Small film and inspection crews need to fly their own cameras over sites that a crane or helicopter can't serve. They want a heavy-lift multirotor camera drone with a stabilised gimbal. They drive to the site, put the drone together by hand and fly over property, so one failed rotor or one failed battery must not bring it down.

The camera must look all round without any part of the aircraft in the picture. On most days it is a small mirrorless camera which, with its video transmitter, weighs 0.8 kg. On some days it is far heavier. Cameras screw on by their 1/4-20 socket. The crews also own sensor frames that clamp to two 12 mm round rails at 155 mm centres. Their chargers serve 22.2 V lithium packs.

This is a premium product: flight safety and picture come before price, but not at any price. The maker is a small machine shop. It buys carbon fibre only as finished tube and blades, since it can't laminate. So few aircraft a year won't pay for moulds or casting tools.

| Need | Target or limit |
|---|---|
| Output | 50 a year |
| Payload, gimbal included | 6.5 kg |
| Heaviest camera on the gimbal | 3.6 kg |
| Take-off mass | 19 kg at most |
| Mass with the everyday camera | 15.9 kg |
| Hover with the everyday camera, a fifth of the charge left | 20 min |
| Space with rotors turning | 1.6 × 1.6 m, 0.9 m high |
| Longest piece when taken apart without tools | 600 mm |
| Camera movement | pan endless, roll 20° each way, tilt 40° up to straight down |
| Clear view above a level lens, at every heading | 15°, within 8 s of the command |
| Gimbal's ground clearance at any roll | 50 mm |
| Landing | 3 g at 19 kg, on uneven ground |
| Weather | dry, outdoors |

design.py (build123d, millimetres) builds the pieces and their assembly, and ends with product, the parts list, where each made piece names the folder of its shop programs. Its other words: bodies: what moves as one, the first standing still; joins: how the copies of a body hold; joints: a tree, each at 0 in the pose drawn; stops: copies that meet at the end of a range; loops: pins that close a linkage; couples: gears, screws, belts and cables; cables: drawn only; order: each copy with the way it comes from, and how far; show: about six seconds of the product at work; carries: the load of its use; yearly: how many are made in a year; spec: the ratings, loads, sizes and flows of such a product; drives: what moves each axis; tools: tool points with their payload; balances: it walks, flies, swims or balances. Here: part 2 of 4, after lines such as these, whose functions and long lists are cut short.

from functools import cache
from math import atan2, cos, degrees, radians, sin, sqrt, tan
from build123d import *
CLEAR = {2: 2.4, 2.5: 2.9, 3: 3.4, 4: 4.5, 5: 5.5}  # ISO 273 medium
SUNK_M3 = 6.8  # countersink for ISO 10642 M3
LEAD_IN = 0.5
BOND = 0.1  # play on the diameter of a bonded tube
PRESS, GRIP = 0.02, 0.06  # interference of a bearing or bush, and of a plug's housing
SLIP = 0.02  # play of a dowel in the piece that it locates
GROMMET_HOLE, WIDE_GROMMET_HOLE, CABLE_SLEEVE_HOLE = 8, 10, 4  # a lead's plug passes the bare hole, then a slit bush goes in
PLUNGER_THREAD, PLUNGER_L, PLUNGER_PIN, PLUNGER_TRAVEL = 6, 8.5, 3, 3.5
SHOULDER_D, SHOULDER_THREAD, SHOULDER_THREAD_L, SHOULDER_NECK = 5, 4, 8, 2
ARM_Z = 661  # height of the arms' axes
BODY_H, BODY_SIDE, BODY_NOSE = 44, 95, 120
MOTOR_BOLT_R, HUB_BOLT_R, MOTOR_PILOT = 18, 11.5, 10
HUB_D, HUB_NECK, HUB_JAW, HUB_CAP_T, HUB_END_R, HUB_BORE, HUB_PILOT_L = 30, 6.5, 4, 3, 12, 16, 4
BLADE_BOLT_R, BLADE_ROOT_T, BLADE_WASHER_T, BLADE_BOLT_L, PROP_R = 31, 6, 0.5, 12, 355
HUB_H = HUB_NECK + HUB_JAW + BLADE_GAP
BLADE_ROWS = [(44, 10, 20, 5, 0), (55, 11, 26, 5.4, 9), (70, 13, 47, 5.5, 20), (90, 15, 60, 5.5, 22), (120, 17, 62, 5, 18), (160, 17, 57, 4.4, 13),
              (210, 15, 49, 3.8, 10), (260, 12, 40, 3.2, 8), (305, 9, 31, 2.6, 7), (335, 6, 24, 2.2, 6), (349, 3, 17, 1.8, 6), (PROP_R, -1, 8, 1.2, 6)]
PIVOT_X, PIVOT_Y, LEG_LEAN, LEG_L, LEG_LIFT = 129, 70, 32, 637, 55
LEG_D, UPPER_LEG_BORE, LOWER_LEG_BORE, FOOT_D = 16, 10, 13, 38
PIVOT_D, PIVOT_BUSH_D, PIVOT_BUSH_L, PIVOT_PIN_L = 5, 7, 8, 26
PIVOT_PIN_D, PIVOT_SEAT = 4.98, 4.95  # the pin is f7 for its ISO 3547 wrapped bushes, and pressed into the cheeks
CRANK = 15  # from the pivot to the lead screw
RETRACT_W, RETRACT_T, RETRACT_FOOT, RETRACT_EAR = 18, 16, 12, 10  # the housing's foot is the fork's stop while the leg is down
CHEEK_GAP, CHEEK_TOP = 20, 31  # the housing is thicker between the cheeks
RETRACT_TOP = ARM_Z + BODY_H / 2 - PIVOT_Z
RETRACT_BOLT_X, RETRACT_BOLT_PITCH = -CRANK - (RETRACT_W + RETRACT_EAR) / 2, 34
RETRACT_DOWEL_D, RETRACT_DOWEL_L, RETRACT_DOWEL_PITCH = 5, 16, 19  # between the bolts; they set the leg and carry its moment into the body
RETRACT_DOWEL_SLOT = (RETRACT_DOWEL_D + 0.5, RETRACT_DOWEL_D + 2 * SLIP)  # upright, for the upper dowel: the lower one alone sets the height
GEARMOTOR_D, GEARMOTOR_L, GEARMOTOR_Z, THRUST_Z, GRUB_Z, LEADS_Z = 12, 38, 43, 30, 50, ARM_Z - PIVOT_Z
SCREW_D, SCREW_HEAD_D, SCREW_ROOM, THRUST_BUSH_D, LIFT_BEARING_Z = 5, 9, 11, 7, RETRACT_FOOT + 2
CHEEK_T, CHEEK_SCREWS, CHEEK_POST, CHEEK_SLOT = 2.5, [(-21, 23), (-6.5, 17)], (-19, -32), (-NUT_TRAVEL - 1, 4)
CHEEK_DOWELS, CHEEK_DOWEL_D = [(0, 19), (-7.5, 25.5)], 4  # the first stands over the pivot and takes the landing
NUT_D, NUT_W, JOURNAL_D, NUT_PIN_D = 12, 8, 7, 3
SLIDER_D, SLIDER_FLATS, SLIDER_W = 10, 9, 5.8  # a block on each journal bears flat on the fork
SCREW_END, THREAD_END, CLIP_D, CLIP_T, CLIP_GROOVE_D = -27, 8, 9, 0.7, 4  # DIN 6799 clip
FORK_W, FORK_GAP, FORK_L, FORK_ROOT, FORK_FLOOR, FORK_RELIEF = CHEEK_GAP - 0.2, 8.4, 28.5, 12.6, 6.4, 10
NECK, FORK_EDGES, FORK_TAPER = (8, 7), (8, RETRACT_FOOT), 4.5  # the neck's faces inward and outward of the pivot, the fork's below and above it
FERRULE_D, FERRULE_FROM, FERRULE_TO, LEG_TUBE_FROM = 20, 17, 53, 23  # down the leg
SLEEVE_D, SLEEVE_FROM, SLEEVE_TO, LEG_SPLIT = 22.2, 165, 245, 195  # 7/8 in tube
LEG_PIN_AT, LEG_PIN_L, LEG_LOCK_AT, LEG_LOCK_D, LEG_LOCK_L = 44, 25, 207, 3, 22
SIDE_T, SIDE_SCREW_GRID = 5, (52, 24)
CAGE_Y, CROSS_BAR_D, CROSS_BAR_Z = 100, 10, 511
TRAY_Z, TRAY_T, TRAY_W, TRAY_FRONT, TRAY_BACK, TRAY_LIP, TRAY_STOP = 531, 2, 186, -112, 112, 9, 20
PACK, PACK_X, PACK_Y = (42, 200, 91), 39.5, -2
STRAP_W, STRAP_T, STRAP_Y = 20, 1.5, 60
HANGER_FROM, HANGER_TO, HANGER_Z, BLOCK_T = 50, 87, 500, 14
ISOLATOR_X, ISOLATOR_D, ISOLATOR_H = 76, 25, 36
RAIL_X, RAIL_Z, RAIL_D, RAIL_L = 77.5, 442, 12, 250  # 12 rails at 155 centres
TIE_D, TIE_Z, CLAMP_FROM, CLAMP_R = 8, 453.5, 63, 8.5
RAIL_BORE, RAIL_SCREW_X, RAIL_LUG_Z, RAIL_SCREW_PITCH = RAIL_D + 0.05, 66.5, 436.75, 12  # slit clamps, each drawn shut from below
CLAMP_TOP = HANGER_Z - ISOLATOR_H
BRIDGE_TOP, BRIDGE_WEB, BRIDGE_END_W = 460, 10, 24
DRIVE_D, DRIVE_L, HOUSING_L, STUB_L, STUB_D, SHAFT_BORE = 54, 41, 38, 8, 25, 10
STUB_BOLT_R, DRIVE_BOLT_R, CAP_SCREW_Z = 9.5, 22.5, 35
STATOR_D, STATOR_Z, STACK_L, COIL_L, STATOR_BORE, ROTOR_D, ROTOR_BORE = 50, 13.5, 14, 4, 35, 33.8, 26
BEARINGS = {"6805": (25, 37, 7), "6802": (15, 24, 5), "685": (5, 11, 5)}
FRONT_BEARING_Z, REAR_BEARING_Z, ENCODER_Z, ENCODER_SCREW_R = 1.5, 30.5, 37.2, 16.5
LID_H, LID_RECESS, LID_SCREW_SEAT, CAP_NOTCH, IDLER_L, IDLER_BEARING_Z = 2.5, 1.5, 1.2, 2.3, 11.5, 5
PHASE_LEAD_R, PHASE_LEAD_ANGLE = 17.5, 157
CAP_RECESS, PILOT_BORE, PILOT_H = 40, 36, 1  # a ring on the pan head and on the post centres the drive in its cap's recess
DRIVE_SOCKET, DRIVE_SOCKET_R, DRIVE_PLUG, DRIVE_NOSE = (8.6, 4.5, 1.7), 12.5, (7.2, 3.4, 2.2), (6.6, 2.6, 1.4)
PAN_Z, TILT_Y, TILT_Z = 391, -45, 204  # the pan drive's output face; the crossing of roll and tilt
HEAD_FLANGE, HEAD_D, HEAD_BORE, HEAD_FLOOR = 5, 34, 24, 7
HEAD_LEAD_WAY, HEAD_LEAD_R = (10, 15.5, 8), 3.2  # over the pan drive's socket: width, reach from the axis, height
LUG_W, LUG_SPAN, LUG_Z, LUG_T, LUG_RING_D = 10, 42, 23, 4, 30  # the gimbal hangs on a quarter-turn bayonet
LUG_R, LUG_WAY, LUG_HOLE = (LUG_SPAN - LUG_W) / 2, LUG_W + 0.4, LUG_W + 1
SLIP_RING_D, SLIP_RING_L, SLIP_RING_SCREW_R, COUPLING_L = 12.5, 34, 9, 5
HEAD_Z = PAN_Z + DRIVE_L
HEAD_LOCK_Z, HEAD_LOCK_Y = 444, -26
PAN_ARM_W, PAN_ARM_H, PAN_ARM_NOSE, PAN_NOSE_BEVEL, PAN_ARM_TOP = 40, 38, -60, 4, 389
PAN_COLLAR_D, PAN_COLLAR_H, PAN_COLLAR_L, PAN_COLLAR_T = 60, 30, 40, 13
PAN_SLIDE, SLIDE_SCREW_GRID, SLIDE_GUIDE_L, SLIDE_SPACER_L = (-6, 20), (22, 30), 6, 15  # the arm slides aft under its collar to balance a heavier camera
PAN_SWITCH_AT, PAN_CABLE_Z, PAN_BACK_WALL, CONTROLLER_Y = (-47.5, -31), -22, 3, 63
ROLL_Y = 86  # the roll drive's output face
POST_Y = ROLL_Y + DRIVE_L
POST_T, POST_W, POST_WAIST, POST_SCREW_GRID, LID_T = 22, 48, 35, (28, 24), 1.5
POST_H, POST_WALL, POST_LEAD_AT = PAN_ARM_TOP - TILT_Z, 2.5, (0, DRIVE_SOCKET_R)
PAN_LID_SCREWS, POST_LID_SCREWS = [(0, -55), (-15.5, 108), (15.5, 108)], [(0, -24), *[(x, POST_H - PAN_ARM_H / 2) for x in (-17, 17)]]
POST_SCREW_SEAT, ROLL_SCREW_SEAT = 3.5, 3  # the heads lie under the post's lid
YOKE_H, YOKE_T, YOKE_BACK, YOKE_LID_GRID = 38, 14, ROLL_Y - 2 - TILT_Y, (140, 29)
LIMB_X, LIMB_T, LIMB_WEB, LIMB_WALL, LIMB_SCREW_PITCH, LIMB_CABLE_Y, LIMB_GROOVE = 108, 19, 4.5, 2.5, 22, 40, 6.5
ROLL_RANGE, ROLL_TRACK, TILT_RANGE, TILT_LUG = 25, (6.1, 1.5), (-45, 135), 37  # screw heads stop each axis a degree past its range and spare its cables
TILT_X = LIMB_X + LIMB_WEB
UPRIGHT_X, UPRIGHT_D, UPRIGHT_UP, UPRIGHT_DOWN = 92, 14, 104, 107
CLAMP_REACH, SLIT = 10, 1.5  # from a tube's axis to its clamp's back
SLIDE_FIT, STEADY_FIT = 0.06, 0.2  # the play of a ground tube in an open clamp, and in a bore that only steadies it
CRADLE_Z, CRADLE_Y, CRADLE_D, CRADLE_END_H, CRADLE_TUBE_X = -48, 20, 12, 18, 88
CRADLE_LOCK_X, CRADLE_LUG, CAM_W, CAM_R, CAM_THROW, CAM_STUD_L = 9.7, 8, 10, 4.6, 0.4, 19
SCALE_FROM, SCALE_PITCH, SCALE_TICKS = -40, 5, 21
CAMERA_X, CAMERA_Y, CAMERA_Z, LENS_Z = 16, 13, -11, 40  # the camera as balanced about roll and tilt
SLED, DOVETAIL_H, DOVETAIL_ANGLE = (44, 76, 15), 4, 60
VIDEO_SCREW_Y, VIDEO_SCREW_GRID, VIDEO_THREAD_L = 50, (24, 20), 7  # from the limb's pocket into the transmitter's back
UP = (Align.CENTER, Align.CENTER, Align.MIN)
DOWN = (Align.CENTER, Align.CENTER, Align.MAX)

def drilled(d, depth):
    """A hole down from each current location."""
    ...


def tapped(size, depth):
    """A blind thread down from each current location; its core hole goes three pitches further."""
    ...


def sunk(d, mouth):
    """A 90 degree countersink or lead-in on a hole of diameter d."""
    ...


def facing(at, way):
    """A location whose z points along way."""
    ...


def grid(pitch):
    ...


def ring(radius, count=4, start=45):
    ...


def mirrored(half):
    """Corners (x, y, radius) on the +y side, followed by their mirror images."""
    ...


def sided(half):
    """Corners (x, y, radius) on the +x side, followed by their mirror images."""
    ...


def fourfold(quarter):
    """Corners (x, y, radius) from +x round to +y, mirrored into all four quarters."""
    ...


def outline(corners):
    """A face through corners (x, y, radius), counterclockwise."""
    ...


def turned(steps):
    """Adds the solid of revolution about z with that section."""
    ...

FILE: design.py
def hub_bar():
    with BuildSketch(mode=Mode.PRIVATE) as bar:
        SlotCenterToCenter(2 * BLADE_BOLT_R, 2 * HUB_END_R)
        Circle(HUB_D / 2)
        fillet([v for v in bar.vertices() if abs(v.X) < HUB_D / 2 and abs(abs(v.Y) - HUB_END_R) < 1e-4], 8)
    return bar.sketch


def make_prop_hub():
    with BuildPart() as hub:
        Cylinder(HUB_D / 2, HUB_H, align=UP)
        extrude(Pos(0, 0, HUB_NECK) * hub_bar(), HUB_JAW)
        with Locations([(x, y, HUB_H) for x, y in ring(HUB_BOLT_R)]):
            drilled(CLEAR[3], HUB_H)
        with Locations(facing((0, 0, 0), (0, 0, -1))):
            drilled(MOTOR_PILOT + 0.05, HUB_H)  # on the motor's pilot
            sunk(MOTOR_PILOT + 0.05, MOTOR_PILOT + 2 * LEAD_IN)
        with Locations((0, 0, HUB_H)):
            drilled(HUB_BORE, HUB_H - HUB_PILOT_L)  # lightening
        with Locations([(s * BLADE_BOLT_R, 0, HUB_NECK + HUB_JAW) for s in (-1, 1)]):
            drilled(SHOULDER_D, HUB_JAW)  # the blade bolts' shoulders bear here and in the cap
    return hub.part


def make_hub_cap():
    with BuildPart() as cap:
        extrude(hub_bar(), HUB_CAP_T)
        with Locations([(x, y, HUB_CAP_T) for x, y in ring(HUB_BOLT_R)]):
            drilled(CLEAR[3], HUB_CAP_T)
        with Locations([(s * BLADE_BOLT_R, 0, HUB_CAP_T) for s in (-1, 1)]):
            drilled(SHOULDER_D, HUB_CAP_T)
    return cap.part


def aerofoil(radius, lead, chord, thick, angle):
    """A cambered section across x, its leading edge toward +y."""
    stations = (0, 0.04, 0.15, 0.35, 0.6, 0.82, 1)
    half = [thick * 1.3 * sqrt(t) * (1 - t) for t in stations]
    camber = [0.45 * chord * t * (1 - t) * min(angle, 9) / 9 * 0.25 for t in stations]
    plane = Plane.YZ.offset(radius - BLADE_BOLT_R).location * Rot(0, 0, angle)
    with BuildLine(mode=Mode.PRIVATE) as line:
        for side in (1, -1):
            Spline([(lead - chord * t, c + side * h) for t, c, h in zip(stations, camber, half)])
    return plane * Face(line.wire())


@cache
def make_blade_ccw():
    with BuildPart() as blade:  # about its bolt
        loft([aerofoil(*row) for row in BLADE_ROWS])
        with BuildSketch():
            with Locations((2.5, 0)):
                SlotOverall(2 * HUB_END_R + 3, 2 * HUB_END_R - 2)
            with Locations((7, 0)):
                Rectangle(14, 2 * HUB_END_R - 2)
            Circle((SHOULDER_D + 0.05) / 2, mode=Mode.SUBTRACT)
        extrude(amount=BLADE_ROOT_T / 2, both=True)
    return blade.part


def make_blade_cw():
    with BuildPart() as blade:
        add(mirror(make_blade_ccw(), Plane.XZ, mode=Mode.PRIVATE))
    return blade.part


# ---------------------------------------------------------------- retract and leg
LIFT_SEAT, CLIP_WAY, CLIP_Z = BEARINGS["685"][1] - PRESS / 2, 12, LIFT_BEARING_Z - CLIP_T - 0.05


def make_retract_housing():
    back, face = -CRANK - RETRACT_W / 2, -CRANK + RETRACT_W / 2
    ear, nose = back - RETRACT_EAR, CHEEK_DOWELS[0][0] + 4.5
    with BuildPart() as housing:
        side = [(back, RETRACT_FOOT, 0), (face, RETRACT_FOOT, 0), (nose, RETRACT_FOOT + 2, 2), (nose, 22, 2), (face, CHEEK_TOP + 2, 4.5), (face, RETRACT_TOP, 0), (ear, RETRACT_TOP, 0),
                (ear, RETRACT_TOP - BODY_H, 3), (back, RETRACT_TOP - BODY_H, 4.5)]
        extrude(Plane.XZ * outline(side), CHEEK_GAP / 2, both=True)
        with Locations([(-CRANK, s * (CHEEK_GAP + RETRACT_T) / 4, CHEEK_TOP) for s in (-1, 1)]):
            Box(4 * RETRACT_W, (CHEEK_GAP - RETRACT_T) / 2, RETRACT_TOP, align=UP, mode=Mode.SUBTRACT)
        with Locations((-CRANK, 0, RETRACT_TOP)):  # motor, screw head and thrust bush
            drilled(GEARMOTOR_D + 0.1, RETRACT_TOP - GEARMOTOR_Z)
            drilled(SCREW_ROOM, RETRACT_TOP - THRUST_Z)
            drilled(THRUST_BUSH_D, RETRACT_TOP - RETRACT_FOOT)
            sunk(GEARMOTOR_D + 0.1, GEARMOTOR_D + 0.1 + 2 * LEAD_IN)
        with Locations((-CRANK, 0, LIFT_BEARING_Z)):  # seat of the ball bearing, and the way in for its clip
            Cylinder(LIFT_SEAT / 2, BEARINGS["685"][2], align=UP, mode=Mode.SUBTRACT)
            Box(CLIP_WAY, CHEEK_GAP, LIFT_BEARING_Z - RETRACT_FOOT, align=DOWN, mode=Mode.SUBTRACT)
        bolts, (lower_dowel, upper_dowel) = [[(RETRACT_BOLT_X, LEADS_Z + k * pitch / 2) for k in (-1, 1)] for pitch in (RETRACT_BOLT_PITCH, RETRACT_DOWEL_PITCH)]
        for points, d in ((CHEEK_SCREWS, 3), (CHEEK_DOWELS, CHEEK_DOWEL_D - PRESS), (bolts, CLEAR[5]), ([lower_dowel], RETRACT_DOWEL_D + SLIP)):
            with Locations([facing((x, -CHEEK_GAP / 2, z), (0, -1, 0)) for x, z in points]):
                drilled(d, CHEEK_GAP)
        with BuildSketch(Plane.XZ):
            with Locations(upper_dowel):
                SlotOverall(*RETRACT_DOWEL_SLOT, rotation=90)
        extrude(amount=RETRACT_T / 2, both=True, mode=Mode.SUBTRACT)
        with Locations(facing((face, 0, GRUB_Z), (1, 0, 0))):
            drilled(3, RETRACT_W / 2)
        with Locations(facing((ear, 0, LEADS_Z), (-1, 0, 0))):
            drilled(GROMMET_HOLE, -CRANK - ear)  # motor leads
    return housing.part


def make_cheek():
    with BuildPart() as cheek:  # x outward, y up
        extrude(outline([(-25, -37, 3), (-12, -37, 4), (13, 2, 14), (1, CHEEK_TOP, 3), (-25, CHEEK_TOP, 2)]), CHEEK_T, dir=(0, 0, 1))
        with BuildSketch():
            Circle(PIVOT_SEAT / 2)
            with Locations(*CHEEK_SCREWS, CHEEK_POST):
                Circle(CLEAR[3] / 2)
            with Locations(CHEEK_DOWELS):
                Circle(CHEEK_DOWEL_D / 2)
            with Locations((-CRANK, sum(CHEEK_SLOT) / 2)):
                SlotCenterToCenter(CHEEK_SLOT[1] - CHEEK_SLOT[0], NUT_PIN_D + 0.4, rotation=90)
        extrude(amount=CHEEK_T, mode=Mode.SUBTRACT)
    return cheek.part


def make_trunnion():
    fork = Plane.XZ.location * Rot(0, 0, 180 - LEG_LEAN)  # level while the leg is down
    (inner, outer), (lower, upper), s, c = NECK, FORK_EDGES, sin(radians(LEG_LEAN)), cos(radians(LEG_LEAN))
    tips = [(FORK_L - FORK_TAPER, upper, 2), (FORK_L, upper - FORK_TAPER, 1.5), (FORK_L, -lower, 1.5)]  # along the fork and above it
    with BuildPart() as trunnion:  # z up the leg
        side = [(outer, -FERRULE_FROM, 0), (outer, (upper - outer * s) / c, outer), *[(v * s - u * c, v * c + u * s, r) for u, v, r in tips],
                (-inner, (inner * s - lower) / c, 8), (-inner, -FERRULE_FROM, 0)]
        extrude(Plane.XZ * outline(side), FORK_W / 2, both=True)
        with BuildSketch(fork):
            with Locations((FORK_L, 0)):
                SlotCenterToCenter(2 * (FORK_L - FORK_ROOT), SLIDER_FLATS + 0.05)  # for the sliders
        extrude(amount=FORK_W, both=True, mode=Mode.SUBTRACT)
        with BuildSketch(Plane.YZ.offset(-FORK_FLOOR)):  # room for the nut
            with Locations((0, -lower)):
                RectangleRounded(FORK_GAP, 2 * FORK_L, 3.5, align=(Align.CENTER, Align.MIN))
        extrude(amount=-FORK_L, mode=Mode.SUBTRACT)
        with BuildSketch(Plane.YZ):  # room for the screw
            with Locations((0, FORK_RELIEF)):
                RectangleRounded(FORK_GAP, FORK_L, 3.5, align=(Align.CENTER, Align.MIN))
        extrude(amount=outer, both=True, mode=Mode.SUBTRACT)
        with Locations((0, 0, -FERRULE_FROM)):
            Cylinder(FERRULE_D / 2, FERRULE_TO - FERRULE_FROM, align=DOWN)
        with Locations(facing((0, 0, -FERRULE_TO), (0, 0, -1))):
            drilled(LEG_D + BOND, FERRULE_TO - LEG_TUBE_FROM)
            sunk(LEG_D + BOND, LEG_D + BOND + 2 * LEAD_IN)
        with Locations(facing((0, FORK_W / 2, 0), (0, 1, 0))):
            drilled(PIVOT_BUSH_D, FORK_W)
        with Locations(facing((FERRULE_D / 2, 0, -LEG_PIN_AT), (1, 0, 0))):
            drilled(CLEAR[LEG_LOCK_D], FERRULE_D)
    return trunnion.part


SCREW_SHOULDER = THRUST_Z + 1.5
GROOVE_FROM, GROOVE_TO, SHANK_D = CLIP_Z - 0.05, CLIP_Z + CLIP_T, SCREW_D - 0.02  # shank and thread slide through the ball bearing
LEAD_SCREW = [(0, SCREW_END), (SHANK_D, SCREW_END, 0.5), (SHANK_D, GROOVE_FROM), (CLIP_GROOVE_D, GROOVE_FROM), (CLIP_GROOVE_D, GROOVE_TO), (SHANK_D, GROOVE_TO),
              (SHANK_D, SCREW_SHOULDER), (SCREW_HEAD_D, SCREW_SHOULDER), (SCREW_HEAD_D, GEARMOTOR_Z - 1, 0.3), (0, GEARMOTOR_Z - 1)]
MOTOR_SHAFT_L, SHAFT_GRUB_Z = 8, GEARMOTOR_Z - 4


def make_lead_screw():
    with BuildPart() as screw:  # M5 x 0.8; its head carries the aircraft, its clip lifts the leg against the ball bearing
        turned(LEAD_SCREW)
        with Locations((0, 0, GEARMOTOR_Z - 1)):
            drilled(3, MOTOR_SHAFT_L - 0.5)
        with Locations(facing((SCREW_HEAD_D / 2, 0, SHAFT_GRUB_Z), (1, 0, 0))):
            drilled(2, SCREW_HEAD_D / 2)
    return screw.part


NUT_L = CHEEK_GAP + 2 * CHEEK_T
NUT_HALF = [(NUT_D, NUT_W / 2, 0.3), (JOURNAL_D, NUT_W / 2), (JOURNAL_D, FORK_W / 2, 0.2), (NUT_PIN_D, FORK_W / 2), (NUT_PIN_D, NUT_L / 2, 0.3), (0, NUT_L / 2)]
DRIVE_NUT = [(d, -z, *chamfer_size) for d, z, *chamfer_size in reversed(NUT_HALF)] + NUT_HALF


def make_drive_nut():
    with BuildPart() as nut:  # y up; its journals carry the sliders, its tips run in the cheeks
        turned(DRIVE_NUT)
        with Locations(facing((0, NUT_D / 2, 0), (0, 1, 0))):
            drilled(SCREW_D, NUT_D)
    return nut.part


SLIDER = [(JOURNAL_D + 0.05, 0, 0.3), (SLIDER_D, 0, 0.2), (SLIDER_D, SLIDER_W, 0.2), (JOURNAL_D + 0.05, SLIDER_W, 0.3)]


def make_slider():
    with BuildPart() as slider:  # its flats face y
        turned(SLIDER)
        Box(SLIDER_D, SLIDER_FLATS, SLIDER_W, align=UP, mode=Mode.INTERSECT)
    return slider.part


def make_gearmotor():
    with BuildPart() as motor:  # gearbox, motor and Hall encoder
        turned([(3.1, 0), (GEARMOTOR_D, 0), (GEARMOTOR_D, 14), (GEARMOTOR_D - 0.4, 14), (GEARMOTOR_D - 0.4, GEARMOTOR_L - 7), (GEARMOTOR_D - 1, GEARMOTOR_L - 7), (GEARMOTOR_D - 1, GEARMOTOR_L, 0.5),
                (0, GEARMOTOR_L), (0, 4), (3.1, 4)])
    return motor.part


def make_gearmotor_shaft():
    with BuildPart() as shaft:
        turned([(0, -MOTOR_SHAFT_L), (3, -MOTOR_SHAFT_L, 0.3), (3, 3.9), (0, 3.9)])
        with Locations((2, 0, -1)):
            Box(2, 3, MOTOR_SHAFT_L, align=DOWN, mode=Mode.SUBTRACT)
    return shaft.part


def make_thrust_bush():
    with BuildPart() as bush:
        turned([(SCREW_D + 0.04, -8), (THRUST_BUSH_D + PRESS, -8, 0.3), (THRUST_BUSH_D + PRESS, 0), (10, 0), (10, 1.5), (SCREW_D + 0.04, 1.5, 0.3)])
    return bush.part


def make_bore_plug():
    with BuildPart() as plug:
        turned([(0, 0), (9, 0), (9, -6), (GEARMOTOR_D + 0.3, -6, 0.5), (GEARMOTOR_D + 0.3, 0), (15.5, 0), (15.5, 1), (10, 3), (0, 3)])
    return plug.part


def leg_tube(bore, start, end, pin):
    with BuildPart() as tube:
        turned([(bore, -end), (LEG_D, -end), (LEG_D, -start), (bore, -start)])
        with Locations(facing((LEG_D / 2, 0, -pin), (1, 0, 0))):
            drilled(LEG_LOCK_D + 0.1, LEG_D)
    return tube.part


def make_upper_leg():
    return leg_tube(UPPER_LEG_BORE, LEG_TUBE_FROM, LEG_SPLIT, LEG_PIN_AT)  # its end takes the landing on the ferrule's floor, so a thin pin keeps it


def make_lower_leg():
    return leg_tube(LOWER_LEG_BORE, LEG_SPLIT, LEG_L + 4, LEG_LOCK_AT)


LEG_SLEEVE = [(LEG_D + BOND, -SLEEVE_TO, LEAD_IN), (SLEEVE_D, -SLEEVE_TO, LEAD_IN), (SLEEVE_D, -SLEEVE_FROM, LEAD_IN), (LEG_D + BOND, -SLEEVE_FROM, LEAD_IN)]


def make_leg_sleeve():
    with BuildPart() as sleeve:
        turned(LEG_SLEEVE)
        with Locations(facing((SLEEVE_D / 2, 0, -LEG_LOCK_AT), (1, 0, 0))):
            drilled(LEG_LOCK_D, SLEEVE_D)  # M3 in the far wall
            drilled(CLEAR[LEG_LOCK_D], SLEEVE_D / 2)
    return sleeve.part


def make_foot():
    with BuildPart() as foot:
        Sphere(FOOT_D / 2)
        with Locations((0, 0, 10)):
            Cone(15.5, 9.5, 18, align=UP)
        with Locations((0, 0, 28)):
            drilled(LEG_D + 0.05, 32)
    return foot.part


# ---------------------------------------------------------------- battery cage and payload mount
def make_cage_side():
    top, bottom = ARM_Z + BODY_H / 2 - 3, CROSS_BAR_Z - 8
    with BuildPart() as side:  # x fore and aft, y up
        extrude(outline([(-CAGE_Y - 9, bottom, 8), (CAGE_Y + 9, bottom, 8), (CAGE_Y + 9, 558, 20), (35, 634, 20), (35, top, 5), (-35, top, 5), (-35, 634, 20), (-CAGE_Y - 9, 558, 20)]), SIDE_T, dir=(0, 0, 1))
        for s in (-1, 1):
            extrude(outline([(s * 86, 518, 5), (s * 99, 554, 8), (s * 22, 633, 4), (s * 12, 628, 4)][::s]), SIDE_T, dir=(0, 0, 1), mode=Mode.SUBTRACT)
        extrude(outline([(-78, 513, 4), (78, 513, 4), (0, 629, 5)]), SIDE_T, dir=(0, 0, 1), mode=Mode.SUBTRACT)
        with BuildSketch():
            with Locations((0, ARM_Z - 4)):
                RectangleRounded(36, 32, 6)
        extrude(amount=SIDE_T, mode=Mode.SUBTRACT)
        with Locations([(x, ARM_Z + z, SIDE_T) for x, z in grid(SIDE_SCREW_GRID)] + [(s * CAGE_Y, CROSS_BAR_Z, SIDE_T) for s in (-1, 1)]):
            drilled(CLEAR[4], SIDE_T)
    return side.part


def make_cross_bar():
    with BuildPart() as bar:
        Cylinder(CROSS_BAR_D / 2, 2 * BODY_SIDE)
        with Locations([facing((0, 0, s * BODY_SIDE), (0, 0, s)) for s in (-1, 1)]):
            tapped(4, 9)
        with Locations([facing((0, CROSS_BAR_D / 2, s * ISOLATOR_X), (0, 1, 0)) for s in (-1, 1)]):
            drilled(4.2, CROSS_BAR_D)
    return bar.part


def make_hanger():
    with BuildPart() as hanger:
        side = [(64, HANGER_Z, 2), (HANGER_TO, HANGER_Z, 2), (HANGER_TO, TRAY_Z, 1), (HANGER_FROM, TRAY_Z, 1), (HANGER_FROM, TRAY_Z - 12, 2), (64, TRAY_Z - 12, 4.5)]
        extrude(Plane.XZ * outline(side), BLOCK_T / 2, both=True)
        with Locations(facing((HANGER_TO, 0, CROSS_BAR_Z), (1, 0, 0))):
            drilled(CROSS_BAR_D + 0.1, HANGER_TO - HANGER_FROM)
        with Locations((ISOLATOR_X, 0, TRAY_Z)):
            drilled(CLEAR[4], TRAY_Z - HANGER_Z)
    return hanger.part


def tray_cutouts():
    with BuildSketch(mode=Mode.PRIVATE) as holes:
        with Locations(grid((2 * ISOLATOR_X, 2 * CAGE_Y))):
            Circle(CLEAR[4] / 2)
        with Locations([(s * PACK_X + k * (PACK[0] + STRAP_T) / 2, j * STRAP_Y) for s in (-1, 1) for k in (-1, 1) for j in (-1, 1)]):
            SlotOverall(STRAP_W + 5, 3.5, rotation=90)
        with GridLocations(2 * PACK_X, 0, 2, 1):
            RectangleRounded(PACK[0] - 8, 90, 8)
        with GridLocations(2 * PACK_X, 176, 2, 2):
            RectangleRounded(PACK[0] - 8, 24, 8)
    return holes.sketch


def make_tray():
    with BuildPart() as tray:
        with BuildSketch(Plane.YZ) as section:
            Polygon((TRAY_FRONT, TRAY_T - TRAY_LIP), (TRAY_FRONT + TRAY_T, TRAY_T - TRAY_LIP), (TRAY_FRONT + TRAY_T, 0), (TRAY_BACK, 0), (TRAY_BACK, TRAY_STOP),
                    (TRAY_BACK - TRAY_T, TRAY_STOP), (TRAY_BACK - TRAY_T, TRAY_T), (TRAY_FRONT, TRAY_T), align=None)
            bends = [v for v in section.vertices() if -1e-6 < v.Y < TRAY_T + 1e-6]
            inside = [v for v in bends if TRAY_FRONT + 1 < v.X < TRAY_BACK - 1]
            fillet([v for v in bends if v not in inside], 2 * TRAY_T)
            fillet([v for v in section.vertices() if any((Vector(v) - Vector(w)).length < 1e-6 for w in inside)], TRAY_T)
        extrude(amount=TRAY_W / 2, both=True)
        extrude(tray_cutouts(), TRAY_T, mode=Mode.SUBTRACT)
    return tray.part


def make_pack():
    with BuildPart() as pack:
        Box(*PACK, align=UP)
        fillet(pack.edges(), 4)
        with BuildSketch(Plane.XZ.offset(PACK[1] / 2), Plane.XZ.offset(-PACK[1] / 2)):  # openings of the shrink sleeve
            with Locations((0, PACK[2] / 2)):
                RectangleRounded(26, 67, 10)
        extrude(amount=4, both=True, mode=Mode.SUBTRACT)
    return pack.part


def make_strap():
    with BuildPart() as strap:
        with BuildSketch(Plane.XZ):
            with Locations((0, (PACK[2] - TRAY_T) / 2)):
                RectangleRounded(PACK[0] + 2 * STRAP_T, PACK[2] + TRAY_T + 2 * STRAP_T, 2.5)
                RectangleRounded(PACK[0], PACK[2] + TRAY_T, 1, mode=Mode.SUBTRACT)
        extrude(amount=STRAP_W / 2, both=True)
        with Locations((-12, 0, -TRAY_T - STRAP_T)):  # under the tray, where a hand has room
            Box(14, STRAP_W + 4, 4, align=DOWN)  # buckle
            Box(30, STRAP_W, STRAP_T, align=(Align.MIN, Align.CENTER, Align.MAX))  # tail, pulled back on itself
    return strap.part


def make_isolator():
    with BuildPart() as isolator:
        turned([(0, -6), (4, -6, 0.4), (4, 0), (ISOLATOR_D, 0, 1.5), (ISOLATOR_D, ISOLATOR_H - 8, 2), (ISOLATOR_D - 6, ISOLATOR_H - 8), (ISOLATOR_D - 6, ISOLATOR_H - 4),
                (ISOLATOR_D - 2, ISOLATOR_H - 4), (ISOLATOR_D - 2, ISOLATOR_H), (4, ISOLATOR_H), (4, ISOLATOR_H - 9), (0, ISOLATOR_H - 9)])
    return isolator.part


def rail_slits(width, sides=(1,)):
    """Opens the rails' bores toward the middle."""
    with Locations([(s * (RAIL_X + CLAMP_FROM) / 2, 0, RAIL_Z) for s in sides]):
        Box(RAIL_X - CLAMP_FROM, width, SLIT, mode=Mode.SUBTRACT)


def rail_screws(points):
    return [facing((x, y, RAIL_LUG_Z), (0, 0, -1)) for x, y in points]


BRIDGE_SCREWS = grid((2 * RAIL_SCREW_X, RAIL_SCREW_PITCH))


def make_rail_clamp():
    outer, under = RAIL_X + CLAMP_R, RAIL_Z - CLAMP_R
    with BuildPart() as clamp:
        side = [(CLAMP_FROM, RAIL_LUG_Z, 0), (RAIL_X - 7, RAIL_LUG_Z, 4.1), (RAIL_X - 3, under, 4), (outer, under, CLAMP_R - 0.5), (outer, CLAMP_TOP, 1), (CLAMP_FROM, CLAMP_TOP, 1)]
        extrude(Plane.XZ * outline(side), BLOCK_T / 2, both=True)
        with Locations(facing((RAIL_X, BLOCK_T / 2, RAIL_Z), (0, 1, 0))):
            drilled(RAIL_BORE, BLOCK_T)
        with Locations(facing((outer, 0, TIE_Z), (1, 0, 0))):
            drilled(TIE_D + BOND, outer - CLAMP_FROM)
        with Locations((ISOLATOR_X, 0, CLAMP_TOP)):
            drilled(4, CLAMP_TOP - TIE_Z)
        with Locations(rail_screws([(RAIL_SCREW_X, 0)])):
            drilled(3, TIE_Z - RAIL_LUG_Z)
            drilled(CLEAR[3], RAIL_Z - RAIL_LUG_Z)
        rail_slits(BLOCK_T)
    return clamp.part


def make_bridge():
    end, under, web = RAIL_X + CLAMP_R + 0.5, HEAD_Z + HEAD_FLANGE + 0.1, BRIDGE_TOP - BRIDGE_WEB
    with BuildPart() as bridge:
        plan = fourfold([(end, BRIDGE_END_W / 2, 3), (CLAMP_FROM - 2, BRIDGE_END_W / 2, 15), (12, -HEAD_LOCK_Y, 15)])
        extrude(Pos(0, 0, BRIDGE_TOP) * outline(plan), BRIDGE_WEB, dir=(0, 0, -1))
        with BuildSketch(Plane.XY.offset(under)):
            RectangleRounded(-2 * HEAD_LOCK_Y - 4, -2 * HEAD_LOCK_Y, 20)
        extrude(amount=web - under)
        for inner, z in ((RAIL_X - 7, RAIL_Z - CLAMP_R), (CLAMP_FROM, RAIL_LUG_Z)):  # the clamps and their lugs
            with BuildSketch(Plane.XY.offset(z)):
                with GridLocations(end + inner, 0, 2, 1):
                    RectangleRounded(end - inner, BRIDGE_END_W, 3)
            extrude(amount=web - z)
        with BuildSketch(Plane.XY.offset(web)):  # lightening pockets
            with PolarLocations(0, 2):
                add(outline(mirrored([(CLAMP_FROM - 2, 9.5, 5.5), (26.5, 19, 5.5)])))
        extrude(amount=BRIDGE_WEB - 2.5, mode=Mode.SUBTRACT)
        with Locations(facing((0, 0, under), (0, 0, -1))):
            drilled(HEAD_D, BRIDGE_TOP - under)
            sunk(HEAD_D, HEAD_D + 2 * LEAD_IN)
        with Locations([(s * LUG_R, 0, BRIDGE_TOP) for s in (-1, 1)]):
            drilled(LUG_HOLE, BRIDGE_TOP - under)  # the lugs come up here, and turn on their tracks to a stop
        with BuildSketch(Plane.XY.offset(BRIDGE_TOP)):
            for start in (0, 180):
                SlotArc(Edge.make_circle(LUG_R, start_angle=start, end_angle=start + 90), LUG_WAY)
        extrude(amount=HEAD_Z + LUG_Z - BRIDGE_TOP, mode=Mode.SUBTRACT)
        with Locations([facing((s * RAIL_X, BRIDGE_END_W / 2, RAIL_Z), (0, 1, 0)) for s in (-1, 1)]):
            drilled(RAIL_BORE, BRIDGE_END_W)
        with Locations(rail_screws(BRIDGE_SCREWS)):
            tapped(3, 13)
            drilled(CLEAR[3], RAIL_Z - RAIL_LUG_Z)
        rail_slits(BRIDGE_END_W, (-1, 1))
        for s, d in ((1, CLEAR[3]), (-1, PLUNGER_THREAD)):  # lever screw in front, sprung catch behind
            with Locations(facing((0, s * HEAD_LOCK_Y, HEAD_LOCK_Z), (0, -s, 0))):
                drilled(d, -HEAD_LOCK_Y)
    return bridge.part


# ---------------------------------------------------------------- gimbal drive, the same on all three axes
FRONT_SEAT, REAR_SEAT = BEARINGS["6805"][1] - PRESS, BEARINGS["6802"][1] - PRESS / 2
FRONT_BEARING_END, REAR_BEARING_END = FRONT_BEARING_Z + BEARINGS["6805"][2], REAR_BEARING_Z + BEARINGS["6802"][2]
ROTOR_FROM, ROTOR_TO, CAP_FROM = STATOR_Z - 2, STATOR_Z + STACK_L + 2, 32.3
DRIVE_HOUSING = [(33, 0), (DRIVE_D, 0, LEAD_IN), (DRIVE_D, HOUSING_L, 0.3), (STATOR_D + 0.05, HOUSING_L, LEAD_IN), (STATOR_D + 0.05, STATOR_Z), (48.4, STATOR_Z),
                 (48.4, FRONT_BEARING_END), (FRONT_SEAT, FRONT_BEARING_END, 0.3), (FRONT_SEAT, FRONT_BEARING_Z), (33, FRONT_BEARING_Z)]
DRIVE_SHAFT = [(SHAFT_BORE, -STUB_L, LEAD_IN), (STUB_D + 0.01, -STUB_L, LEAD_IN), (STUB_D + 0.01, FRONT_BEARING_END), (28, FRONT_BEARING_END), (28, ROTOR_FROM), (ROTOR_BORE - 0.03, ROTOR_FROM),
               (ROTOR_BORE - 0.03, ROTOR_TO, LEAD_IN), (17.6, ROTOR_TO), (17.6, REAR_BEARING_Z), (15.01, REAR_BEARING_Z), (15.01, ENCODER_Z, 0.3), (12, ENCODER_Z), (12, ENCODER_Z + 2.5), (SHAFT_BORE, ENCODER_Z + 2.5)]
DRIVE_CAP = [(REAR_SEAT, REAR_BEARING_Z, 0.3), (29, REAR_BEARING_Z), (29, CAP_FROM), (STATOR_D, CAP_FROM, LEAD_IN), (STATOR_D, HOUSING_L), (DRIVE_D, HOUSING_L), (DRIVE_D, DRIVE_L, 0.3),
             (CAP_RECESS, DRIVE_L, 0.3), (CAP_RECESS, ENCODER_Z), (21, ENCODER_Z), (21, REAR_BEARING_END), (REAR_SEAT, REAR_BEARING_END)]
DRIVE_LID = [(0, LID_RECESS), (36, LID_RECESS), (36, 0), (DRIVE_D, 0), (DRIVE_D, LID_H, 1), (0, LID_H)]
LID_CABLE_Z = DRIVE_L + (LID_RECESS - CAP_NOTCH) / 2
IDLER_BEARING_END = IDLER_BEARING_Z + BEARINGS["6802"][2]
IDLER_HOUSING = [(27, 0), (DRIVE_D, 0, LEAD_IN), (DRIVE_D, IDLER_L, LEAD_IN), (21, IDLER_L), (21, IDLER_BEARING_END),
                 (REAR_SEAT, IDLER_BEARING_END), (REAR_SEAT, IDLER_BEARING_Z - 0.5, 0.3), (27, IDLER_BEARING_Z - 0.5)]
IDLER_AXLE = [(SHAFT_BORE, -STUB_L, LEAD_IN), (STUB_D + 0.01, -STUB_L, LEAD_IN), (STUB_D + 0.01, IDLER_BEARING_Z - 1, 0.3), (17.6, IDLER_BEARING_Z - 1), (17.6, IDLER_BEARING_Z),
              (15.01, IDLER_BEARING_Z), (15.01, IDLER_BEARING_END + 1, LEAD_IN), (SHAFT_BORE, IDLER_BEARING_END + 1)]


def cap_screws(radius):
    return [facing((x, y, CAP_SCREW_Z), (x, y, 0)) for x, y in ring(radius, 4, 0)]


def front_holes(points, z):
    return [facing((x, y, z), (0, 0, -1)) for x, y in points]


def make_drive_housing():
    with BuildPart() as housing:
        turned(DRIVE_HOUSING)
        with Locations(front_holes(ring(DRIVE_BOLT_R), 0)):
            drilled(3, FRONT_BEARING_END)
        with Locations(cap_screws(DRIVE_D / 2)):
            drilled(CLEAR[2.5], 3)
    return housing.part


def make_drive_shaft():
    with BuildPart() as shaft:
        turned(DRIVE_SHAFT)
        with Locations(front_holes(ring(STUB_BOLT_R, 4, 0), -STUB_L)):
            tapped(3, 8.5)
    return shaft.part

def make_drive_cap():
    with BuildPart() as cap:
        turned(DRIVE_CAP)
        with Locations([(x, y, DRIVE_L) for x, y in ring(DRIVE_BOLT_R)]):
            drilled(2.5, DRIVE_L - CAP_FROM)
        with Locations([(x, y, ENCODER_Z) for x, y in ring(ENCODER_SCREW_R, 2, 65)]):
            drilled(2, ENCODER_Z - CAP_FROM)
        with Locations((*ring(PHASE_LEAD_R, 1, PHASE_LEAD_ANGLE)[0], ENCODER_Z)):
            drilled(CABLE_SLEEVE_HOLE, ENCODER_Z - CAP_FROM)  # phase leads
        with Locations((0, 0, DRIVE_L)):
            Box(CABLE_SLEEVE_HOLE, DRIVE_D, CAP_NOTCH, align=(Align.CENTER, Align.MIN, Align.MAX), mode=Mode.SUBTRACT)  # cable way on the tilt drive, vent on the others
        with Locations(cap_screws(STATOR_D / 2)):
            tapped(2.5, 5)
    return cap.part


def make_drive_lid():
    with BuildPart() as lid:
        turned(DRIVE_LID)
        with Locations([(x, y, LID_H) for x, y in ring(DRIVE_BOLT_R)]):
            drilled(CLEAR[2.5], LID_H)
            drilled(5, LID_H - LID_SCREW_SEAT)
        Box(CABLE_SLEEVE_HOLE, DRIVE_D, LID_RECESS, align=(Align.CENTER, Align.MIN, Align.MIN), mode=Mode.SUBTRACT)  # cable way, aft
    return lid.part


def make_stator_stack():
    with BuildPart() as stack:
        turned([(STATOR_BORE, 0), (STATOR_D, 0), (STATOR_D, STACK_L), (STATOR_BORE, STACK_L)])
        with PolarLocations(STATOR_BORE / 2, 18):
            Box(2.4, 1.2, STACK_L, align=UP, mode=Mode.SUBTRACT)
    return stack.part


def make_stator_windings():
    inner, outer = STATOR_BORE + 2.6, STATOR_D - 3.2
    with BuildPart() as windings:
        for z, end in ((0, -COIL_L), (STACK_L, STACK_L + COIL_L)):
            turned([(inner, z), (outer, z), (outer, end, 1.2), (inner, end, 1.2)])
        with Locations((0, 0, -COIL_L), (0, 0, STACK_L + COIL_L)), PolarLocations((inner + outer) / 4, 18):
            Box(7, 0.8, 1.5 * COIL_L, mode=Mode.SUBTRACT)
    return windings.part


def make_drive_rotor():
    with BuildPart() as rotor:
        turned([(ROTOR_BORE, -2), (ROTOR_D, -2), (ROTOR_D, STACK_L + 2), (ROTOR_BORE, STACK_L + 2)])
        with Locations((0, 0, -2)), PolarLocations(ROTOR_D / 2, 20):
            Box(4.3, 0.5, STACK_L + 4, align=UP, mode=Mode.SUBTRACT)
    return rotor.part


def make_encoder_board():
    with BuildPart() as board:
        turned([(19, 0), (39, 0), (39, 1), (19, 1)])
        with Locations([(x, y, 1) for x, y in ring(ENCODER_SCREW_R, 2, 65)]):
            drilled(2.2, 1)
        with Locations((*ring(PHASE_LEAD_R + 0.5, 1, PHASE_LEAD_ANGLE)[0], 1)):
            drilled(6, 1)
        with Locations((0, 0, 1)), PolarLocations(13, 2):
            Box(5, 6, 1.2, align=UP)  # angle sensor and three-phase bridge
        with Locations([(0, s * DRIVE_SOCKET_R, 1) for s in (-1, 1)]):
            Box(*DRIVE_SOCKET, align=UP)  # low sockets, mated from above: supply and CAN in, and on to the next unit
            with Locations((0, 0, DRIVE_SOCKET[2])):
                Box(*DRIVE_NOSE, align=DOWN, mode=Mode.SUBTRACT)
    return board.part


def make_idler_housing():
    with BuildPart() as housing:  # of steel, to weigh against the tilt drive
        turned(IDLER_HOUSING)
        with Locations(front_holes(ring(DRIVE_BOLT_R), 0)):
            tapped(3, 7)
    return housing.part


def make_idler_axle():
    with BuildPart() as axle:
        turned(IDLER_AXLE)
        with Locations(front_holes(ring(STUB_BOLT_R, 2, 90), -STUB_L)):
            tapped(3, 8.5)
    return axle.part


# ---------------------------------------------------------------- gimbal links
HEAD_TOP, HEAD_SPIGOT, PILOT_D = LUG_Z + LUG_T, HEAD_D - 0.05, CAP_RECESS - 0.05
PAN_HEAD = [(SLIP_RING_D + 0.1, 0), (PILOT_BORE, 0), (PILOT_BORE, -PILOT_H), (PILOT_D, -PILOT_H, 0.3), (PILOT_D, 0), (DRIVE_D, 0, 0.3), (DRIVE_D, HEAD_FLANGE, LEAD_IN), (HEAD_SPIGOT, HEAD_FLANGE),
            (HEAD_SPIGOT, LUG_Z), (LUG_SPAN, LUG_Z), (LUG_SPAN, HEAD_TOP), (HEAD_BORE, HEAD_TOP, LEAD_IN), (HEAD_BORE, HEAD_FLOOR), (SLIP_RING_D + 0.1, HEAD_FLOOR, 0.3)]
SLIP_RING_SCREWS = ring(SLIP_RING_SCREW_R, 2, 0)


def make_pan_head():
    with BuildPart() as head:
        turned(PAN_HEAD)
        with BuildSketch(Plane.XY.offset(LUG_Z)) as waste:  # its top ring is milled down to two lugs
            Circle(DRIVE_D / 2)
            Circle(LUG_RING_D / 2, mode=Mode.SUBTRACT)
            SlotOverall(LUG_SPAN - 0.2, LUG_W, rotation=90, mode=Mode.SUBTRACT)
            fillet([v for v in waste.vertices() if abs(abs(v.X) - LUG_W / 2) < 1e-4 and abs(v.Y) < LUG_RING_D / 2], 2.2)
        extrude(amount=LUG_T, mode=Mode.SUBTRACT)
        with Locations([(x, y, HEAD_FLANGE) for x, y in ring(DRIVE_BOLT_R)]):
            drilled(CLEAR[2.5], HEAD_FLANGE)
            drilled(5, 3)
        for s, d in ((-1, 3), (1, PLUNGER_PIN + 0.2)):  # for the lever screw and the catch
            with Locations(facing((0, s * HEAD_D / 2, HEAD_LOCK_Z - HEAD_Z), (0, s, 0))):
                drilled(d, HEAD_D / 2)
        with Locations([(x, y, HEAD_FLOOR) for x, y in SLIP_RING_SCREWS]):
            drilled(2, HEAD_FLOOR)
        with BuildSketch():  # room for the pan drive's plug, and its lead's way up beside the slip ring
            RectangleRounded(*HEAD_LEAD_WAY[:2], HEAD_LEAD_R, align=(Align.CENTER, Align.MIN))
        extrude(amount=HEAD_LEAD_WAY[2], mode=Mode.SUBTRACT)
    return head.part


def make_slip_ring():
    top = SLIP_RING_L - HEAD_FLOOR
    with BuildPart() as case:  # z = 0 under its flange
        with BuildSketch():
            SlotOverall(HEAD_BORE - 1, SLIP_RING_D - 2)
            with Locations(SLIP_RING_SCREWS):
                Circle(CLEAR[2] / 2, mode=Mode.SUBTRACT)
            Circle(SLIP_RING_D / 2 - 1, mode=Mode.SUBTRACT)
        extrude(amount=1.5)
        turned([(7.1, -HEAD_FLOOR), (SLIP_RING_D, -HEAD_FLOOR), (SLIP_RING_D, top), (0, top), (0, top - 3), (7.1, top - 3)])
    return case.part


COUPLING_TOP = ENCODER_Z + 2.5 - DRIVE_L - HEAD_FLOOR  # the pan shaft's end, under the slip ring's flange


def make_slip_ring_rotor():
    end, top = COUPLING_TOP - COUPLING_L, SLIP_RING_L - HEAD_FLOOR - 3.1
    with BuildPart() as rotor:  # a soft sleeve in the pan shaft turns its stub and lets it float
        turned([(0, end), (5, end, 0.5), (5, -HEAD_FLOOR), (7, -HEAD_FLOOR), (7, top), (0, top)])
    return rotor.part


PAN_SEAT = PAN_Z - STUB_L - PAN_ARM_TOP  # where the pan shaft bears, under the collar's top
COLLAR_WEB = PAN_SEAT - 3
PAN_CEILING = -PAN_COLLAR_T - SLIDE_GUIDE_L + 0.1  # with the hand screws eased, the arm hangs on the heads of two shoulder screws
PAN_NECK = (-PAN_COLLAR_L / 2 - PAN_SLIDE[1] - 1, PAN_COLLAR_L / 2 - PAN_SLIDE[0] + 1)
SLIDE_GUIDES, SLIDE_SCREWS = [[(x, y) for x, y in grid(SLIDE_SCREW_GRID) if s * x * y > 0] for s in (1, -1)]


def post_screws(y):
    return [facing((x, y, z - PAN_ARM_H / 2), (0, 1, 0)) for x, z in grid(POST_SCREW_GRID)]


def slide_slots(points, width):
    """The ways that points of the collar take along the arm."""
    with BuildSketch(mode=Mode.PRIVATE) as slots:
        with Locations([(x, y - sum(PAN_SLIDE) / 2) for x, y in points]):
            SlotCenterToCenter(PAN_SLIDE[1] - PAN_SLIDE[0], width, rotation=90)
    return slots.sketch


def make_pan_collar():
    with BuildPart() as collar:  # z = 0 on its top
        with BuildSketch():
            Circle(PAN_COLLAR_D / 2)
            Rectangle(PAN_COLLAR_D, PAN_COLLAR_L, mode=Mode.INTERSECT)
        extrude(amount=-PAN_COLLAR_H)
        with Locations((0, 0, -PAN_COLLAR_T)):
            Box(PAN_ARM_W + 0.1, PAN_COLLAR_L, PAN_COLLAR_H, align=DOWN, mode=Mode.SUBTRACT)  # its cheeks guide the arm
        drilled(STUB_D + 0.05, -PAN_SEAT)
        sunk(STUB_D + 0.05, STUB_D + 0.05 + 2 * LEAD_IN)
        drilled(SHAFT_BORE, PAN_COLLAR_T)
        with Locations((0, 0, COLLAR_WEB)):
            drilled(STUB_D + 1, PAN_COLLAR_T)  # room for the heads of the shaft screws
        with Locations(ring(STUB_BOLT_R, 4, 0)):
            drilled(CLEAR[3], PAN_COLLAR_T)
        with Locations(grid(SLIDE_SCREW_GRID)):
            drilled(4, PAN_COLLAR_T)
    return collar.part


def make_pan_arm():
    side, inner = PAN_ARM_W / 2, PAN_ARM_W / 2 - 2
    with BuildPart() as arm:  # z = 0 on its top
        extrude(outline([(-side, PAN_ARM_NOSE, 5), (side, PAN_ARM_NOSE, 5), (side, POST_Y, 0), (-side, POST_Y, 0)]), PAN_ARM_H, dir=(0, 0, -1))
        with Locations((0, sum(PAN_NECK) / 2, 0)):
            Box(PAN_ARM_W, PAN_NECK[1] - PAN_NECK[0], PAN_COLLAR_T, align=DOWN, mode=Mode.SUBTRACT)  # the collar's way
        chamfer(arm.faces().filter_by(Plane.XY).group_by(Axis.Z)[-1].sort_by(Axis.Y)[0].edges(), PAN_NOSE_BEVEL)
        nose = [(4.5, PAN_ARM_NOSE + 12, 4), (4.5, PAN_ARM_NOSE + 2, 5.5), (inner, PAN_ARM_NOSE + 2, 5.5)]
        tail = [(inner, 96, 5.5), (11, 104, 4), (11, POST_Y - PAN_BACK_WALL, 5.5)]
        extrude(Pos(0, 0, -PAN_ARM_H) * outline(sided(nose + tail)), PAN_ARM_H + PAN_CEILING, dir=(0, 0, 1), mode=Mode.SUBTRACT)
        extrude(Pos(0, 0, -PAN_ARM_H) * outline(sided([(inner, PAN_NECK[1] + 2.5, 5.5), *tail])), PAN_ARM_H - 2, dir=(0, 0, 1), mode=Mode.SUBTRACT)  # controller bay
        extrude(slide_slots(grid(SLIDE_SCREW_GRID), SHOULDER_D + 0.2), PAN_CEILING, mode=Mode.SUBTRACT)
        extrude(slide_slots([(0, 0)], SHAFT_BORE + 1), PAN_CEILING, mode=Mode.SUBTRACT)  # cable way
        with Locations(front_holes(PAN_LID_SCREWS, -PAN_ARM_H)):
            tapped(2.5, 6)
        with Locations(post_screws(POST_Y)):
            tapped(3, 7.5)
        with Locations(facing((0, POST_Y, PAN_CABLE_Z), (0, 1, 0))):
            drilled(WIDE_GROMMET_HOLE, PAN_BACK_WALL + 1)  # cable way
        with Locations(facing((-side, *PAN_SWITCH_AT), (-1, 0, 0))):
            drilled(7.2, 3)
    return arm.part


def make_gimbal_switch():
    with BuildPart() as switch:
        turned([(0, -10), (7, -10), (7, -5), (7.9, -2), (7, -2), (7, 0), (12, 0), (12, 11, 0.8), (0, 11)])
    return switch.part


def make_pan_arm_lid():
    side = PAN_ARM_W / 2
    with BuildPart() as lid:
        extrude(outline([(-side, PAN_ARM_NOSE, 5), (side, PAN_ARM_NOSE, 5), (side, POST_Y - 0.5, 1), (-side, POST_Y - 0.5, 1)]), LID_T, dir=(0, 0, 1))
        with Locations([(x, y, LID_T) for x, y in PAN_LID_SCREWS]):
            drilled(CLEAR[2.5], LID_T)
        extrude(slide_slots(SLIDE_SCREWS, 9), LID_T, mode=Mode.SUBTRACT)
    return lid.part


def post_outline():
    half = [(POST_WAIST / 2, 0, 0), (POST_WAIST / 2, 60, 20), (POST_W / 2, 78, 20), (POST_W / 2, POST_H, 6)]
    with BuildSketch(mode=Mode.PRIVATE) as post:
        add(outline(sided(half)))
        Circle(DRIVE_D / 2)
        fillet([v for v in post.vertices() if abs(abs(v.X) - POST_WAIST / 2) < 1e-4 and 0 < v.Y < DRIVE_D / 2], 12)
    return post.sketch


POST_TOP_SCREWS = [(x, POST_H - PAN_ARM_H / 2 + y) for x, y in grid(POST_SCREW_GRID)]
POST_CABLE_WAYS = [(0, POST_H + PAN_CABLE_Z), (0, 0), POST_LEAD_AT]  # from the pan arm, into the roll shaft, and over the roll drive's socket


def make_post():
    with BuildPart() as post:  # y up from the roll axis, z forward from its back
        extrude(post_outline(), POST_T)
        half = [(12, -21, 5), (12, -12, 3), (22, -9, 5), (22, 9, 5), (12, 12, 3), (12, 24, 5), (15, 30, 5), (15, 60, 20), (21.5, 79, 20), (21.5, POST_H - 37, 5), (10, POST_H - 37, 4), (10, POST_H - 3, 5)]
        extrude(outline(sided(half)), POST_T - POST_WALL, dir=(0, 0, 1), mode=Mode.SUBTRACT)
        turned([(PILOT_BORE, POST_T), (PILOT_D, POST_T), (PILOT_D, POST_T + PILOT_H, 0.3), (PILOT_BORE, POST_T + PILOT_H)])
        for points, size, head, seat in ((POST_TOP_SCREWS, 3, 6, POST_SCREW_SEAT), (ring(DRIVE_BOLT_R), 2.5, 5, ROLL_SCREW_SEAT)):
            with Locations(front_holes(points, 0)):
                drilled(CLEAR[size], POST_T)
                drilled(head, seat)
        with Locations(front_holes(POST_LID_SCREWS, 0)):
            tapped(2.5, 6)
        with Locations([(x, y, POST_T) for x, y in POST_CABLE_WAYS]):
            drilled(WIDE_GROMMET_HOLE, POST_WALL)
    return post.part


def make_post_lid():
    with BuildPart() as lid:
        extrude(post_outline(), LID_T)
        with Locations([(x, y, LID_T) for x, y in POST_LID_SCREWS]):
            drilled(CLEAR[2.5], LID_T)
    return lid.part


YOKE_SEAT = ROLL_Y - STUB_L - TILT_Y - YOKE_BACK + YOKE_T  # where the roll shaft bears, from the yoke's front
YOKE_POCKET = (28, LIMB_X - 13)
ROLL_STOPS = ring(DRIVE_BOLT_R)[:2]  # the two lower holes in the roll drive's face


def make_yoke():
    with BuildPart() as yoke:  # x across, z aft from its front
        Box(2 * LIMB_X, YOKE_H, YOKE_T, align=UP)
        channel = fourfold([(YOKE_POCKET[1], 9.5, 4.5), (62, 9.5, 4.5), (54, YOKE_H / 2 - 2.5, 4.5)])
        extrude(outline(channel), YOKE_SEAT - 3, dir=(0, 0, 1), mode=Mode.SUBTRACT)
        with BuildSketch():
            with GridLocations(sum(YOKE_POCKET), 0, 2, 1):
                RectangleRounded(YOKE_POCKET[1] - YOKE_POCKET[0], 19, 4.5)
        extrude(amount=YOKE_T - 2, mode=Mode.SUBTRACT)
        with BuildSketch(Plane.XY.offset(YOKE_T)):  # track of the roll stops
            SlotArc(Edge.make_circle(DRIVE_BOLT_R, start_angle=45 - ROLL_RANGE, end_angle=135 + ROLL_RANGE), ROLL_TRACK[0])
        extrude(amount=-ROLL_TRACK[1], mode=Mode.SUBTRACT)
        with Locations((0, 0, YOKE_T)):
            drilled(STUB_D + 0.05, YOKE_T - YOKE_SEAT)
            sunk(STUB_D + 0.05, STUB_D + 0.05 + 2 * LEAD_IN)
            drilled(SHAFT_BORE, YOKE_T)
            with Locations(ring(STUB_BOLT_R)):
                drilled(CLEAR[3], YOKE_T)
        with Locations(front_holes(grid(YOKE_LID_GRID), 0)):
            tapped(2.5, 6)
        for s in (-1, 1):
            with Locations([facing((s * LIMB_X, k * LIMB_SCREW_PITCH / 2, YOKE_T / 2), (s, 0, 0)) for k in (-1, 1)]):
                tapped(4, 8.5)
            with Locations(facing((s * LIMB_X, 0, YOKE_T / 2), (s, 0, 0))):
                drilled(GROMMET_HOLE, 14)  # cable way
    return yoke.part


def make_yoke_lid():
    with BuildPart() as lid:
        with BuildSketch():
            RectangleRounded(2 * LIMB_X - 2, YOKE_H, 2)
            with Locations(grid(YOKE_LID_GRID)):
                Circle(CLEAR[2.5] / 2, mode=Mode.SUBTRACT)
        extrude(amount=LID_T)
    return lid.part


LIMB_SCREW_X, LIMB_SCREW_SEAT, LIMB_COUNTERBORE, LIMB_BEVEL = YOKE_BACK - YOKE_T / 2, 5, 7.5, (26, 11)
TILT_STOPS = ring(DRIVE_BOLT_R, 4, 0)[2:]  # ahead of the axis and under it
VIDEO_SCREWS = [(VIDEO_SCREW_Y + y, z) for y, z in grid(VIDEO_SCREW_GRID)]


def make_limb():
    with BuildPart() as limb:  # x aft from the tilt axis, z outward
        with BuildSketch() as side:
            Circle(DRIVE_D / 2)
            Rectangle(YOKE_BACK, YOKE_H, align=(Align.MIN, Align.CENTER))
            fillet([v for v in side.vertices() if 0 < v.X < DRIVE_D / 2 and abs(abs(v.Y) - YOKE_H / 2) < 1e-4], 20)
        extrude(amount=LIMB_T)
        with Locations((0, 0, LIMB_T)):
            Box(DRIVE_D + 1, DRIVE_D, LIMB_T - LIMB_WEB, align=DOWN, mode=Mode.SUBTRACT)  # seat of the drive or idler
            drilled(STUB_D + 3, LIMB_T)
        with BuildSketch(Plane.XZ):
            Polygon((YOKE_BACK, LIMB_T), (YOKE_BACK - LIMB_BEVEL[0], LIMB_T), (YOKE_BACK, LIMB_T - LIMB_BEVEL[1]), align=None)
        extrude(amount=YOKE_H, both=True, mode=Mode.SUBTRACT)
        with BuildSketch():  # lightening pocket and cable way
            with Locations((67, 0)):
                RectangleRounded(70, YOKE_H - 6, 5.5)
        extrude(amount=LIMB_T - LIMB_WALL, mode=Mode.SUBTRACT)
        with BuildSketch():
            with Locations((LIMB_SCREW_X - 12, 0)):
                SlotCenterToCenter(24, GROMMET_HOLE + 2)
        extrude(amount=LIMB_GROOVE, mode=Mode.SUBTRACT)
        with Locations((LIMB_CABLE_Y, 0, LIMB_T)):
            drilled(GROMMET_HOLE, LIMB_WALL)
        with Locations([(x, y, LIMB_T) for x, y in VIDEO_SCREWS]):
            drilled(CLEAR[3], LIMB_WALL)
        with Locations(front_holes(TILT_STOPS, 0)):
            drilled(3, LIMB_WEB)
        with Locations(front_holes(ring(DRIVE_BOLT_R), 0)):
            drilled(CLEAR[3], LIMB_WEB)
            sunk(CLEAR[3], SUNK_M3)
        with Locations([(LIMB_SCREW_X, k * LIMB_SCREW_PITCH / 2, LIMB_T) for k in (-1, 1)]):
            drilled(CLEAR[4], LIMB_T)
            drilled(LIMB_COUNTERBORE, LIMB_T - LIMB_SCREW_SEAT)
    return limb.part


HUB_SEAT = TILT_X - STUB_L - UPRIGHT_X  # where the tilt shaft bears, from the upright's axis


def make_tilt_hub():
    with BuildPart() as hub:  # z outward from the upright's axis, x along the upright
        with BuildSketch(Plane.XY.offset(-CLAMP_REACH)):
            RectangleRounded(20, 28, 3)
        extrude(amount=CLAMP_REACH + HUB_SEAT - 4)
        with BuildSketch(Plane.XY.offset(HUB_SEAT - 4)) as flange:
            Circle(DRIVE_BOLT_R + 3)
            Polygon((0, 0), *[(s * DRIVE_D * tan(radians(TILT_LUG)), DRIVE_D) for s in (1, -1)], align=None, mode=Mode.INTERSECT)  # lug between the tilt stops
            Circle(17)
            fillet([v for v in flange.vertices() if v.Y > 1 and Vector(v).length < DRIVE_BOLT_R], 4.5)
        extrude(amount=6)
        with Locations((0, 0, HUB_SEAT + 2)):
            drilled(STUB_D + 0.05, 2)
            Box(40, 4.5, 4.5, align=DOWN, mode=Mode.SUBTRACT)  # cable way
            with Locations(ring(STUB_BOLT_R, 2, 90)):
                drilled(3.2, CLAMP_REACH + HUB_SEAT + 2)
        with Locations(facing((10, 0, 0), (1, 0, 0))):
            drilled(UPRIGHT_D + SLIDE_FIT, 20)
        Box(20, 14, SLIT, align=(Align.CENTER, Align.MAX, Align.CENTER), mode=Mode.SUBTRACT)  # the front screw draws this slit shut
    return hub.part


def make_cradle_end():
    reach, top = CRADLE_LOCK_X + 4, CRADLE_END_H / 2
    with BuildPart() as end:  # about the upright, x outward
        extrude(outline(mirrored([(reach, CRADLE_LUG, 1.5), (4, CRADLE_LUG, 4.5), (-1, 13, 4.5), (-1, CRADLE_Y + 8.5, 3), (-16, CRADLE_Y + 8.5, 1.5), (-16, CRADLE_Y - 8.5, 1.5), (-CLAMP_REACH, 6, 4.5)])), top, both=True)
        with Locations((0, 0, top)):
            drilled(UPRIGHT_D + SLIDE_FIT, CRADLE_END_H)
        Box(reach, SLIT, CRADLE_END_H, align=(Align.MIN, Align.CENTER, Align.CENTER), mode=Mode.SUBTRACT)
        with Locations([facing((-16, s * CRADLE_Y, 0), (-1, 0, 0)) for s in (-1, 1)]):
            drilled(CRADLE_D + BOND, 16 + CRADLE_TUBE_X - UPRIGHT_X)
        with Locations(facing((CRADLE_LOCK_X, -CRADLE_LUG, 0), (0, -1, 0))):
            drilled(3, 2 * CRADLE_LUG)
            drilled(CLEAR[3], CRADLE_LUG)
    return end.part


def make_cradle_tube():
    with BuildPart() as tube:  # about its middle, its scale toward -x
        Cylinder(CRADLE_D / 2, 2 * CRADLE_TUBE_X)
        Cylinder(CRADLE_D / 2 - 1, 2 * CRADLE_TUBE_X, mode=Mode.SUBTRACT)
        for k in range(SCALE_TICKS):
            with Locations((-CRADLE_D / 2, 0, SCALE_FROM + k * SCALE_PITCH)):
                Box(0.3 if k % 2 else 0.5, CRADLE_D, 0.4, mode=Mode.SUBTRACT)
    return tube.part


def make_tube_cap():
    with BuildPart() as cap:
        turned([(0, -3), (UPRIGHT_D + 2.5, -3, 0.8), (UPRIGHT_D + 2.5, 4), (UPRIGHT_D - 0.3, 4), (UPRIGHT_D - 0.3, 0), (0, 0)])
    return cap.part


SLED_Z = CAMERA_Z - SLED[2]
DOVETAIL_W = DOVETAIL_H / tan(radians(DOVETAIL_ANGLE))
SADDLE_TOP, SADDLE_LUG_Y = CAMERA_Z - 0.5, -12


def dovetail(play, top):
    half = [(SLED[0] / 2 + DOVETAIL_W + play, SLED_Z, 0), (SLED[0] / 2 + play, SLED_Z + DOVETAIL_H, 0), (SLED[0] / 2 + play, top, 0)]
    return Plane.XZ * outline(sided(half))
